Hand-over after the visit to the gripper supplier

The customer sells vacuum grippers to machine builders, who put them on handling robots. They want a vacuum suction cup for lifting smooth trays and lids straight from the forming press. We would supply about 5,000 a year of one size.

**Lifting**
- At -0.7 bar the cup is to hold 42.4 N in a straight pull and 13 N sideways.
- The payload rating is 2.2 kg in straight lifts, taken at half the holding force.
- Stacks vary in height, so the cup must take up at least 11 mm by itself. It must also land on work that slants by 10 degrees.
- The work is flat or curved, down to a radius of 120 mm.

**Room and mass**
- The clear land on the trays is 45 mm across.
- The cup may reach 40 mm below the holder's face.
- Mass is 25 g at most, because a gripper carries many cups on a fast arm.

**Connection**
- The holder exists and stays. It has a hollow M6 stud, 10 ± 0.2 mm long, standing out of a flat face 25 mm across. Vacuum comes through the stud.
- Cups sit side by side, so a fitter must be able to change one from below with a hand tool.

**Surroundings**
- Work and air run from -20 °C in the cold store to +150 °C at the press. The machines are wiped down wet.
- Nothing may shake loose and fall into a tray.

**Cost**
- Our works cost should stay under 6 euros complete, tooling included. The customer would also like a worn cup not to mean throwing everything away.

We are a general maker of gripper components. We have rubber and plastics presses, machining, sheet work and assembly in house, and regular suppliers for castings, forgings, springs, bonding, heat treatment and surface finishing.

---

The pull sets the first size. 42.4 N at 0.07 N/mm² needs 606 mm², a circle 27.8 mm across. The payload is 2.2 × 9.81 = 21.6 N, about half of that. The cup must also shorten by 11 mm, tilt, and fit inside 45 mm diameter, 40 mm height and 25 g.

**Travel inside 40 mm of height**

One way is a flat cup on a sprung plunger. An 8 mm steel plunger 30 mm long with a 3 mm air bore weighs 10 g, and a brass guide of 12 mm outside and 20 mm length another 11 g. That is 21 g before the spring, the cup and a ball joint for the slant, so it loses on mass. A folded rubber wall gives travel, tilt and return spring in one piece, and the vacuum itself does the closing.

The open folds have a pitch of 7.1 mm. Closed, each inner root is a ring 3 mm high, and the rings stack on one another. With three folds above the lip, the metal the stack closes against sits 21.8 mm above the work, so the travel is 21.8 - 9 = 12.8 mm. Two folds would give 14.7 - 6 = 8.7 mm, too little. Four would make the cup 42.6 mm tall, too much. Three give 35.5 mm.

The lip's root has a throat of 27.8 mm, which gives the area above. The folds reach out to 40 mm, which leaves land to spare on the tray. A 35 mm cup with folds as deep would have a throat of 22.8 mm and hold only 29 N.

The wall has two opposing jobs. It must fold easily, yet stay round while the folds are still open under vacuum. I therefore put the stiffness into rings: a 2 mm high band round each crest, and the two upper roots drawn in to 26.6 mm. Those roots are 1.7 mm thick, against 1.1 mm at the lip's root, which has to follow the work. The lip runs out to a 0.5 mm edge.

The temperature range picks the rubber. Nitrile and polyurethane do not last at 150 °C, and common fluororubbers turn stiff near -20 °C and cost more. Silicone of 50 Shore A covers both ends.

**Where the pull goes**

The atmosphere pushes the roof of the bellows down into the chamber. Held only by a small threaded insert, a 2 mm rubber roof would have to span from 14 mm out to 31 mm, and the closing folds would have nothing to stop against. So a metal support plate lies under the roof. Its flat underside reaches 31.8 mm, past the crown of the top root at 29.6 mm. The plate rests on a flange of the threaded connector, and the connector hangs on the stud, so the rubber neck carries no steady pull.

Plate and connector could be one turned piece. In brass, the plate's 1.13 cm³ would weigh 6.6 g more than in aluminium and bring the cup to about 28 g. In aluminium, the thread would take the wear of every cup change, and most of a 33 mm bar would become chips over the connector's full length. I make two pieces: a brass C360 connector, and an aluminium 6061-T6 plate pressed onto it. The pull pushes the plate towards the flange. The press fit has to hold against pushes from below, when the robot presses the closed folds against the plate or when the metal is pushed out of a worn bellows.

The plate is thinnest, at 1.0 mm, beside its hub. With the full 42.4 N taken at the edge of its upper face, the stress there is 6 × 42.4 × 7.3 / (48.7 × 1.0²) = 38 MPa, far below the roughly 200 MPa at which 6061-T6 still yields at 150 °C.

**Sealing on the given stud**

If the rubber alone stopped the screw, the fitter's hand would decide how far it is crushed. Instead, the stud's end seats on the floor of the connector's port, metal on metal. The port is 8.4 mm deep and the stud 10 mm long, so 1.6 mm remains for the 2 mm of rubber over the connector: a squeeze of 20 percent, or 10 to 30 percent over the stud's tolerance. The 4.8 mm hole in the rubber also stretches round the M6 thread. No separate ring is needed, and there is none to lose.

Spanner flats on the outside cannot be reached between neighbouring cups. A 3 mm hexagon in the port's floor can, through the open lip, and it doubles as the air passage. Tightening to 1.5 N·m gives about 1.5 / (0.2 × 0.006) = 1,250 N of preload. The rated side force at the lip makes at most 13 × 35.1 = 460 N·mm, taken at the holder's face. The preload resists about 1,250 × 2.4 = 3,000 N·mm before the connector tips over the edge of the stud's end.

The neck's 9.5 mm bore hugs the connector's 10 mm waist. Both ends of that seam lie in the vacuum, so it cannot leak to the outside. An 11 mm collar snaps into a groove in the head and keeps the rubber on until the holder clamps it.

**Making 5,000 a year**

The bellows is compression moulded. Liquid injection would cycle faster, but its tool and cold runner are hard to pay back at this volume and the cost aim. Two side slides form the outer folds, a top plate forms the head, and a core forms the inside. The core also forms the lip's underside, so no slide seam crosses the sealing face. The price is that the bellows must be blown off the core while warm: folds of about 37 mm have to pass roots of 26.6 mm, a stretch of some 40 percent. The folds and roots are rounded inside for this.

Connector and plate are turned from bar, since die-casting or forging tools would not pay back either. Both are tumbled, so that no burr cuts the rubber, and nickel-plated against wet cleaning. The connector is tapped, with a 3 mm relief below the thread for the tap's lead, and broached for the key. I buy in only silicone, bar and plating. There is no cable or hose; air goes straight from the chamber into the stud.

**Putting it together and taking it apart**

The connector stands collar up. The plate's 11.5 mm bore clears the 11 mm collar and is pressed down to the flange. The bellows is wetted and drawn over the plate's sloping rim; its roots stretch by up to 33 / 26.6, or 24 percent. A push on the head then snaps the collar home. The groove is 0.8 mm longer than the collar, so it latches before the rubber is fully seated.

Glue or bonding to the metal would add a primer step and scrap the metal with every worn lip. Here the user unscrews the cup, holds the head and pushes the metal out with a long M6 screw in the port.

**Against the brief**

The model still lacks the stiffer rings and the locking thread that this list calls for.

- **42.4 N straight pull:** not met with open folds, to be tested with closed ones. The throat gives 607 mm² × 0.07 = 42.5 N with the folds closed, with no margin. Open folds buckle earlier.
- **2.2 kg payload:** not met when the cup is pressed on lightly. I estimate that folds pressed only 2.5 mm onto the work buckle at about 26 N, against 21.6 N needed. That is a margin of 26 / 21.6 = 1.2 where the rating asks for two, and a tray could drop. This is the weakest point of the cup, and pressing on further helps, but stacks that differ by 11 mm leave only 12.8 - 11 = 1.8 mm of it for the lowest. The bellows must not be released for lifting until it has stiffer rings and its open folds hold 42.4 N in a test too; this may cost some give on slanted and curved work.
- **13 N sideways:** the metal joint holds it at room temperature, 3,000 against 460 N·mm. At 150 °C the preload left must be worked out before release; below 460 / 2.4 = 190 N, the connector needs a metal that grows less. The grip needs a friction coefficient of 13 / 42.4 = 0.31 and is to be tested. An upright tray must be far lighter than 2.2 kg.
- **11 mm of height:** met, 12.8 mm. The stop is soft and I expect about 2 mm more at full vacuum, which still leaves the connector some 6 mm off the work.
- **10 degrees of slant:** to be tested. It takes 40 × tan 10° = 7 mm across the lip, which the open folds have. Fully closed folds have none left and pull the work square.
- **Curved work, 120 mm radius:** to be tested. The lip must follow 20² / 240 = 1.7 mm.
- **45 mm land and 40 mm height:** met, 40 mm and 35.5 mm.
- **25 g:** met, 21.9 g: rubber 10.9, brass 7.5, aluminium 3.1, and about 0.4 for thread flanks and nickel.
- **M6 holder:** the thread fits, and the 23.2 mm head sits within the 25 mm face. The seal is not shown for every stud: at 10.2 mm the squeeze is only 0.2 mm, and the tolerances of port depth and rubber thickness still come off it. These must be set, and the rubber made thicker if they use it up. A clearly shorter stud never finds the floor and must not be used.
- **Change from below:** met, with a 3 mm key.
- **-20 to +150 °C and wet cleaning:** to be tested. Silicone and nickel-plated metal suit both, but in the heat brass grows more than a steel stud and eases the preload, and the fatigue life of the folds is not yet known.
- **Nothing loose:** not met. The plate is pressed on and held between roof and flange, but only the 1.5 N·m of tightening keeps the connector from unscrewing under vibration, and heat eases its hold. Before release the port needs a locking thread that still grips at 150 °C without preload, also after repeated cup changes, and yields to the key; its drag adds to the tightening torque.
- **6 euros:** not costed. Material, work, plating and the mould's share have to be added up before release. The simple mould, bar-turned metal, glue-free joint and missing seal ring serve it, and so does the reusable metal.
- **5,000 a year:** met by the processes chosen. 5,000 / 250 = 20 cups a working day leaves 24 minutes for each in an eight-hour shift, and silicone this thin cures in a few.

design.py (build123d, millimetres) builds the pieces and their assembly, and ends with product, the parts list, where each made piece names the folder of its shop programs. Its other words: bodies: what moves as one, the first standing still; joins: how the copies of a body hold; joints: a tree, each at 0 in the pose drawn; holds_by: the pair that keeps a setting, or hand, or load; order: each copy with the way it comes from, and how far; show: about six seconds of the product at work; flexes: a piece that bends as the hinge; part_of: the larger machine; yearly: how many are made in a year; spec: the ratings, loads, sizes and flows of such a product; turn: leaves its place by turning; tools: tool points with their payload.

FILE: design.py
"""Bellows suction cup, 40 mm, 3.5 convolutions, silicone, with an M6 vacuum port in its head."""
import math

from build123d import *


# Bellows, outside
CUP_D = 40
HEIGHT = 35.5
HEAD_D, HEAD_H, HEAD_R = 23.2, 5.7, 1.5
HOLE_D = 4.8  # stretches round the holder's M6 stud and seals it
NECK_D, NECK_R = 20, 1.5
SHOULDER_D, SHOULDER_Z = 29.5, 25.6
FOLDS, PITCH, FIRST_CREST = 3, 7.1, 6.5
BAND_H, BAND_R, LEDGE = 2, 0.4, 0.7  # the stiff ring round each crest
LIP_EDGE = 0.5
ROOT_D, ROOT_R = 30, 0.5

# Bellows, inside
ROOF, ROOF_D = 2, 31
THROAT_D, THROAT_R = 27.8, 1.5  # inside the lip's root
RING_D = 26.6  # the roots above it are thick rings, which keep the open folds round under vacuum
FOLD_D = 38.5  # where the flanks meet inside each crest
CORNER_R = 0.5
LIP_LAND = 0.3
GASKET, SQUEEZE = 2, 0.4  # rubber over the connector, and what the seated holder's face takes off it
HUG = 0.5  # the neck's bore is this much under the connector's waist
MOUTH_D, MOUTH_L = 16, 4  # cone that leads the collar into the neck and clears the plate's hub
LATCH_PLAY = 0.8  # the groove is this much longer than the collar, which latches before it is home

# Connector: the floor of its port is tightened against the end of the holder's hollow stud, metal on metal.
# 1.5 N m on the key gives 1250 N of preload, and the port's depth alone sets the squeeze of the rubber.
THREAD_D, THREAD_PITCH = 6, 1  # M6-6H to ISO 261
STUD_L = 10  # from the holder's face, within 0.2
RELIEF_D, RELIEF_L = 6.3, 3  # takes the tap's lead, so that the stud runs freely down to the floor
PASSAGE = 3
SOCKET_AF = 3.05  # for a 3 mm key to ISO 2936: 3.02 to 3.08 when plated, as in ISO 4762
WAIST_D, COLLAR_D, COLLAR_H = 10, 11, 2.5
TIP_D, TIP_L = 9.2, 1.8  # the collar's taper starts inside the neck's bore
FLANGE_D, FLANGE_T = 14, 1.5
PRESS = 0.01  # of the pilot in the plate, both finished to IT7; their nickel adds the rest of the grip
EDGE = 0.3  # lead-in chamfers and broken edges

# Support plate: its flat face reaches past the crowns of the roots, and its rim is a cone with a rounded edge
PLATE_D, PLATE_T, PLATE_BORE = 33, 1.8, 11.5
RIM_R, RIM_SLOPE = 0.6, 30
HUB_D, HUB_TOP_D, HUB_H = 15.5, 13.2, 1.5
DISH_D, DISH_FLOOR_D, DISH_H = 24, 21, 0.8  # recess for the flange, inside the throats

# Ratings
GRAMS, HOLDING_N, SIDE_N, VACUUM_BAR = 21.9, 42.4, 13, -0.7
PAYLOAD_KG = 2.2  # half the holding force
TILT, TILT_Z = 15, 9  # the folds' slant each way, and the height of its centre

CRESTS = [FIRST_CREST + k * PITCH for k in range(FOLDS)]
ROOTS = [z - PITCH / 2 for z in CRESTS]
THROATS = [THROAT_D] + [RING_D] * (FOLDS - 1)
HEAD_Z = HEIGHT - HEAD_H
ROOF_Z = SHOULDER_Z - ROOF
SEAT_Z = HEIGHT - GASKET
PLATE_Z = ROOF_Z - PLATE_T
CORE_D = THREAD_D - THREAD_PITCH
PORT_L = STUD_L - (GASKET - SQUEEZE)
THREAD_L = PORT_L - RELIEF_L
PILOT_D = PLATE_BORE + PRESS
WAIST_END = SEAT_Z - ROOF_Z - HUB_H
PILOT_END = SEAT_Z - PLATE_Z - DISH_H
CONNECTOR_L = PILOT_END + FLANGE_T
RIM_FOOT = PLATE_D / 2 - RIM_R + RIM_R / math.tan(math.radians(RIM_SLOPE / 2))  # radii of the cone before it is rounded
RIM_TOP = RIM_FOOT - PLATE_T / math.tan(math.radians(RIM_SLOPE))
STROKE = round(PLATE_Z - FOLDS * 2 * THROAT_R, 1)  # 12.8, until the roots stack between work and plate


def tangent(point, centre, radius, side):
    """Where a line from the point touches the circle."""
    dx, dz = point[0] - centre[0], point[1] - centre[1]
    angle = math.atan2(dz, dx) + side * math.acos(radius / math.hypot(dx, dz))
    return centre[0] + radius * math.cos(angle), centre[1] + radius * math.sin(angle)


def fold(low, high, centre, radius):
    """Two straight flanks and the round root between them."""
    start, end = tangent(low, centre, radius, -1), tangent(high, centre, radius, 1)
    with BuildLine() as flanks:
        Line(low, start)
        ThreePointArc(start, (centre[0] - radius, centre[1]), end)
        Line(end, high)
    return flanks.line


def corners(sketch, *points):
    return [v for v in sketch.vertices() if any(math.dist((v.X, v.Y), p) < 0.01 for p in points)]


def skin():
    """The outside of the bellows as one solid: lip, three folds, shoulder, neck and head."""
    rim, ledge, neck, head = CUP_D / 2, CUP_D / 2 - LEDGE, NECK_D / 2, HEAD_D / 2
    with BuildPart() as outside:
        with BuildSketch(Plane.YZ) as section:
            with BuildLine():
                low = (rim, LIP_EDGE)
                for z, root in zip(CRESTS, ROOTS):
                    under, over = z - BAND_H / 2, z + BAND_H / 2
                    add(fold(low, (ledge, under), (ROOT_D / 2 + ROOT_R, root), ROOT_R))
                    low = (ledge, over)
                    Polyline((ledge, under), (rim, under), (rim, over), low)
                Polyline(low, (SHOULDER_D / 2, SHOULDER_Z), (neck, SHOULDER_Z), (neck, HEAD_Z), (head, HEAD_Z),
                         (head, HEIGHT), (0, HEIGHT), (0, 0), (rim, 0), (rim, LIP_EDGE))
            make_face()
            fillet(corners(section, (head, HEIGHT)), HEAD_R)
            fillet(corners(section, (neck, SHOULDER_Z)), NECK_R)
            fillet(corners(section, (neck, HEAD_Z)), CORNER_R)
            fillet(corners(section, *[(rim, z + side * BAND_H / 2) for z in CRESTS for side in (-1, 1)]), BAND_R)
        revolve(axis=Axis.Z)
    return outside.part


def make_bellows():
    """Silicone VMQ, 50 Shore A. The lip's throat of 27.8 holds 42.5 N at -0.7 bar. Origin: the middle of the lip."""
    bore, collar, groove_z = (WAIST_D - HUG) / 2, COLLAR_D / 2, SEAT_Z - COLLAR_H - LATCH_PLAY
    tips = [(CUP_D / 2 - LIP_LAND, 0), *[(FOLD_D / 2, z) for z in CRESTS]]
    with BuildPart() as bellows:
        add(skin())
        # Vacuum chamber, the mouth and bore of the neck, and the groove for the connector's collar
        with BuildSketch(Plane.YZ) as chamber:
            with BuildLine():
                for low, high, throat, root in zip(tips, tips[1:], THROATS, ROOTS):
                    add(fold(low, high, (throat / 2 + THROAT_R, root), THROAT_R))
                Polyline(tips[-1], (ROOF_D / 2, ROOF_Z), (MOUTH_D / 2, ROOF_Z), (bore, ROOF_Z + MOUTH_L),
                         (bore, groove_z), (collar, groove_z), (collar, SEAT_Z), (0, SEAT_Z), (0, 0), tips[0])
            make_face()
            fillet(corners(chamber, *tips[1:], (ROOF_D / 2, ROOF_Z), (collar, groove_z), (collar, SEAT_Z)), CORNER_R)
        revolve(axis=Axis.Z, mode=Mode.SUBTRACT)
        # Hole for the holder's stud
        with Locations((0, 0, HEIGHT)):
            Hole(HOLE_D / 2, GASKET)
    return bellows.part


def make_connector():
    """The M6 port inside the head, turned onto its holder by a key through the lip. Origin: the middle of its top."""
    waist, collar, pilot, flange = WAIST_D / 2, COLLAR_D / 2, PILOT_D / 2, FLANGE_D / 2
    thread, relief, passage = THREAD_D / 2, RELIEF_D / 2, PASSAGE / 2
    with BuildPart() as connector:
        # Inside, the thread, its relief, the floor and the passage; outside, flange, pilot, waist and tapered collar
        with BuildSketch(Plane.XZ) as section:
            Polygon((thread, 0), (thread, -THREAD_L), (relief, -THREAD_L), (relief, -PORT_L), (passage, -PORT_L),
                    (passage, -CONNECTOR_L), (flange, -CONNECTOR_L), (flange, -PILOT_END), (pilot, -PILOT_END),
                    (pilot, -WAIST_END), (waist, -WAIST_END), (waist, -COLLAR_H), (collar, -COLLAR_H),
                    (collar, -TIP_L), (TIP_D / 2, 0), align=None)
            chamfer(corners(section, (collar, -COLLAR_H), (pilot, -WAIST_END), (flange, -CONNECTOR_L), (thread, 0),
                            (passage, -CONNECTOR_L)), EDGE)
        revolve(axis=Axis.Z)
        # Key socket
        with BuildSketch(Plane.XY.offset(-CONNECTOR_L)):
            RegularPolygon(SOCKET_AF / 2, 6, major_radius=False)
        extrude(amount=CONNECTOR_L - PORT_L, mode=Mode.SUBTRACT)
    return connector.part


def make_support_plate():
    """Carries the roof against the vacuum and stops the closing folds. Origin: the middle of its underside."""
    bore, top = PLATE_BORE / 2, PLATE_T + HUB_H
    with BuildPart() as plate:
        # Recess, face for the folds, rim, face for the roof, and hub
        with BuildSketch(Plane.XZ) as section:
            Polygon((bore, DISH_H), (DISH_FLOOR_D / 2, DISH_H), (DISH_D / 2, 0), (RIM_FOOT, 0), (RIM_TOP, PLATE_T),
                    (HUB_D / 2, PLATE_T), (HUB_TOP_D / 2, top), (bore, top), align=None)
            fillet(corners(section, (RIM_FOOT, 0)), RIM_R)
            chamfer(corners(section, (bore, DISH_H)), EDGE)
        revolve(axis=Axis.Z)
    return plate.part


if __name__ == "__main__":
    assembly = Compound(children=[
        Location((0, 0, 0)) * make_bellows(),  # Bellows-1
        Location((0, 0, SEAT_Z)) * make_connector(),  # Connector-1
        Location((0, 0, PLATE_Z)) * make_support_plate(),  # Support plate-1
    ])

product = {
    "name": "Bellows suction cup, 40 mm, 3.5 convolutions",
    "yearly": 5000,  # an estimate for this one size and rubber
    "part_of": "vacuum gripper of a handling robot",
    "pieces": {
        "Bellows": {"folder": "bellows", "material": "silicone", "finish": "#eef0f0 silicone"},  # translucent
        "Connector": {"folder": "connector", "material": "brass C360", "finish": "nickel",
                      "threads": [{"male": False, "d": THREAD_D, "pitch": THREAD_PITCH,
                                   "from": [0, 0, 0], "to": [0, 0, -THREAD_L]}]},
        "Support plate": {"folder": "support_plate", "material": "aluminium 6061-T6", "finish": "nickel"},
    },
    # In use the holder carries the connector and the lip moves; the rubber's head goes with the metal
    "bodies": {"lip": ["Bellows-1"], "head": ["Connector-1", "Support plate-1"]},
    # The plate is pressed on down to the flange, which carries the load. The collar, a barb of 0.75, only keeps the
    # rubber on until the holder clamps it; an M6 screw in the port pushes the metal out of a worn bellows.
    "joins": [["Support plate-1", "Connector-1", "press"], ["Connector-1", "Bellows-1", "snap"]],
    # Vacuum closes the folds and the rubber opens them: the cup has no drive, cable or board.
    # The folds bend all along their height, tilt about every level axis and give a little sideways
    # The range ends where the roots stack under the plate. That stop is soft: full vacuum squeezes it 2.2 further,
    # with the connector still 6 off the work
    "joints": [{"name": "folds", "type": "turn-slide", "on": "lip", "moves": "head", "at": [0, 0, TILT_Z],
                "axis": [0, 0, -1], "about": [0, 1, 0], "range": {"slide": [0, STROKE], "turn": [-TILT, TILT]},
                "flexes": "Bellows-1", "holds_by": "load"}],
    "order": [
        {"put": ["Connector-1"]},
        {"put": ["Support plate-1"], "from": [0, 0, 1], "travel": CONNECTOR_L},
        # Wetted, and drawn by its lowest crest over the plate's cone; a push on the head then latches the collar
        {"put": ["Bellows-1"], "from": [0, 0, 1], "travel": HEIGHT},
    ],
    "show": [
        {"move": {"folds.turn": TILT * 2 / 3}, "seconds": 1.1},
        {"move": {"folds.turn": -TILT * 2 / 3}, "seconds": 1.3},
        {"move": {"folds.turn": 0}, "seconds": 0.6},
        {"move": {"folds.slide": STROKE}, "seconds": 1.4},
        {"move": {"folds.slide": STROKE}, "seconds": 0.5},
        {"move": {"folds.slide": 0}, "seconds": 1.1},
    ],
    "tools": [{"on": "Bellows-1", "at": [0, 0, 0], "payload_kg": PAYLOAD_KG}],
    "spec": {
        "size": [CUP_D, CUP_D, HEIGHT],
        "grams": GRAMS,
        "mates": [["Connector-1", f"M{THREAD_D}"]],
        "loads": [{"on": "Support plate-1", "newtons": HOLDING_N, "way": [0, 0, -1]},
                  {"on": "Connector-1", "newtons": SIDE_N, "way": [1, 0, 0]}],  # reaches it from the lip
        "flows": [{"of": "air", "bar": VACUUM_BAR, "in": [0, 0, ROOTS[0]], "out": [0, 0, SEAT_Z], "bore": PASSAGE}],
    },
}
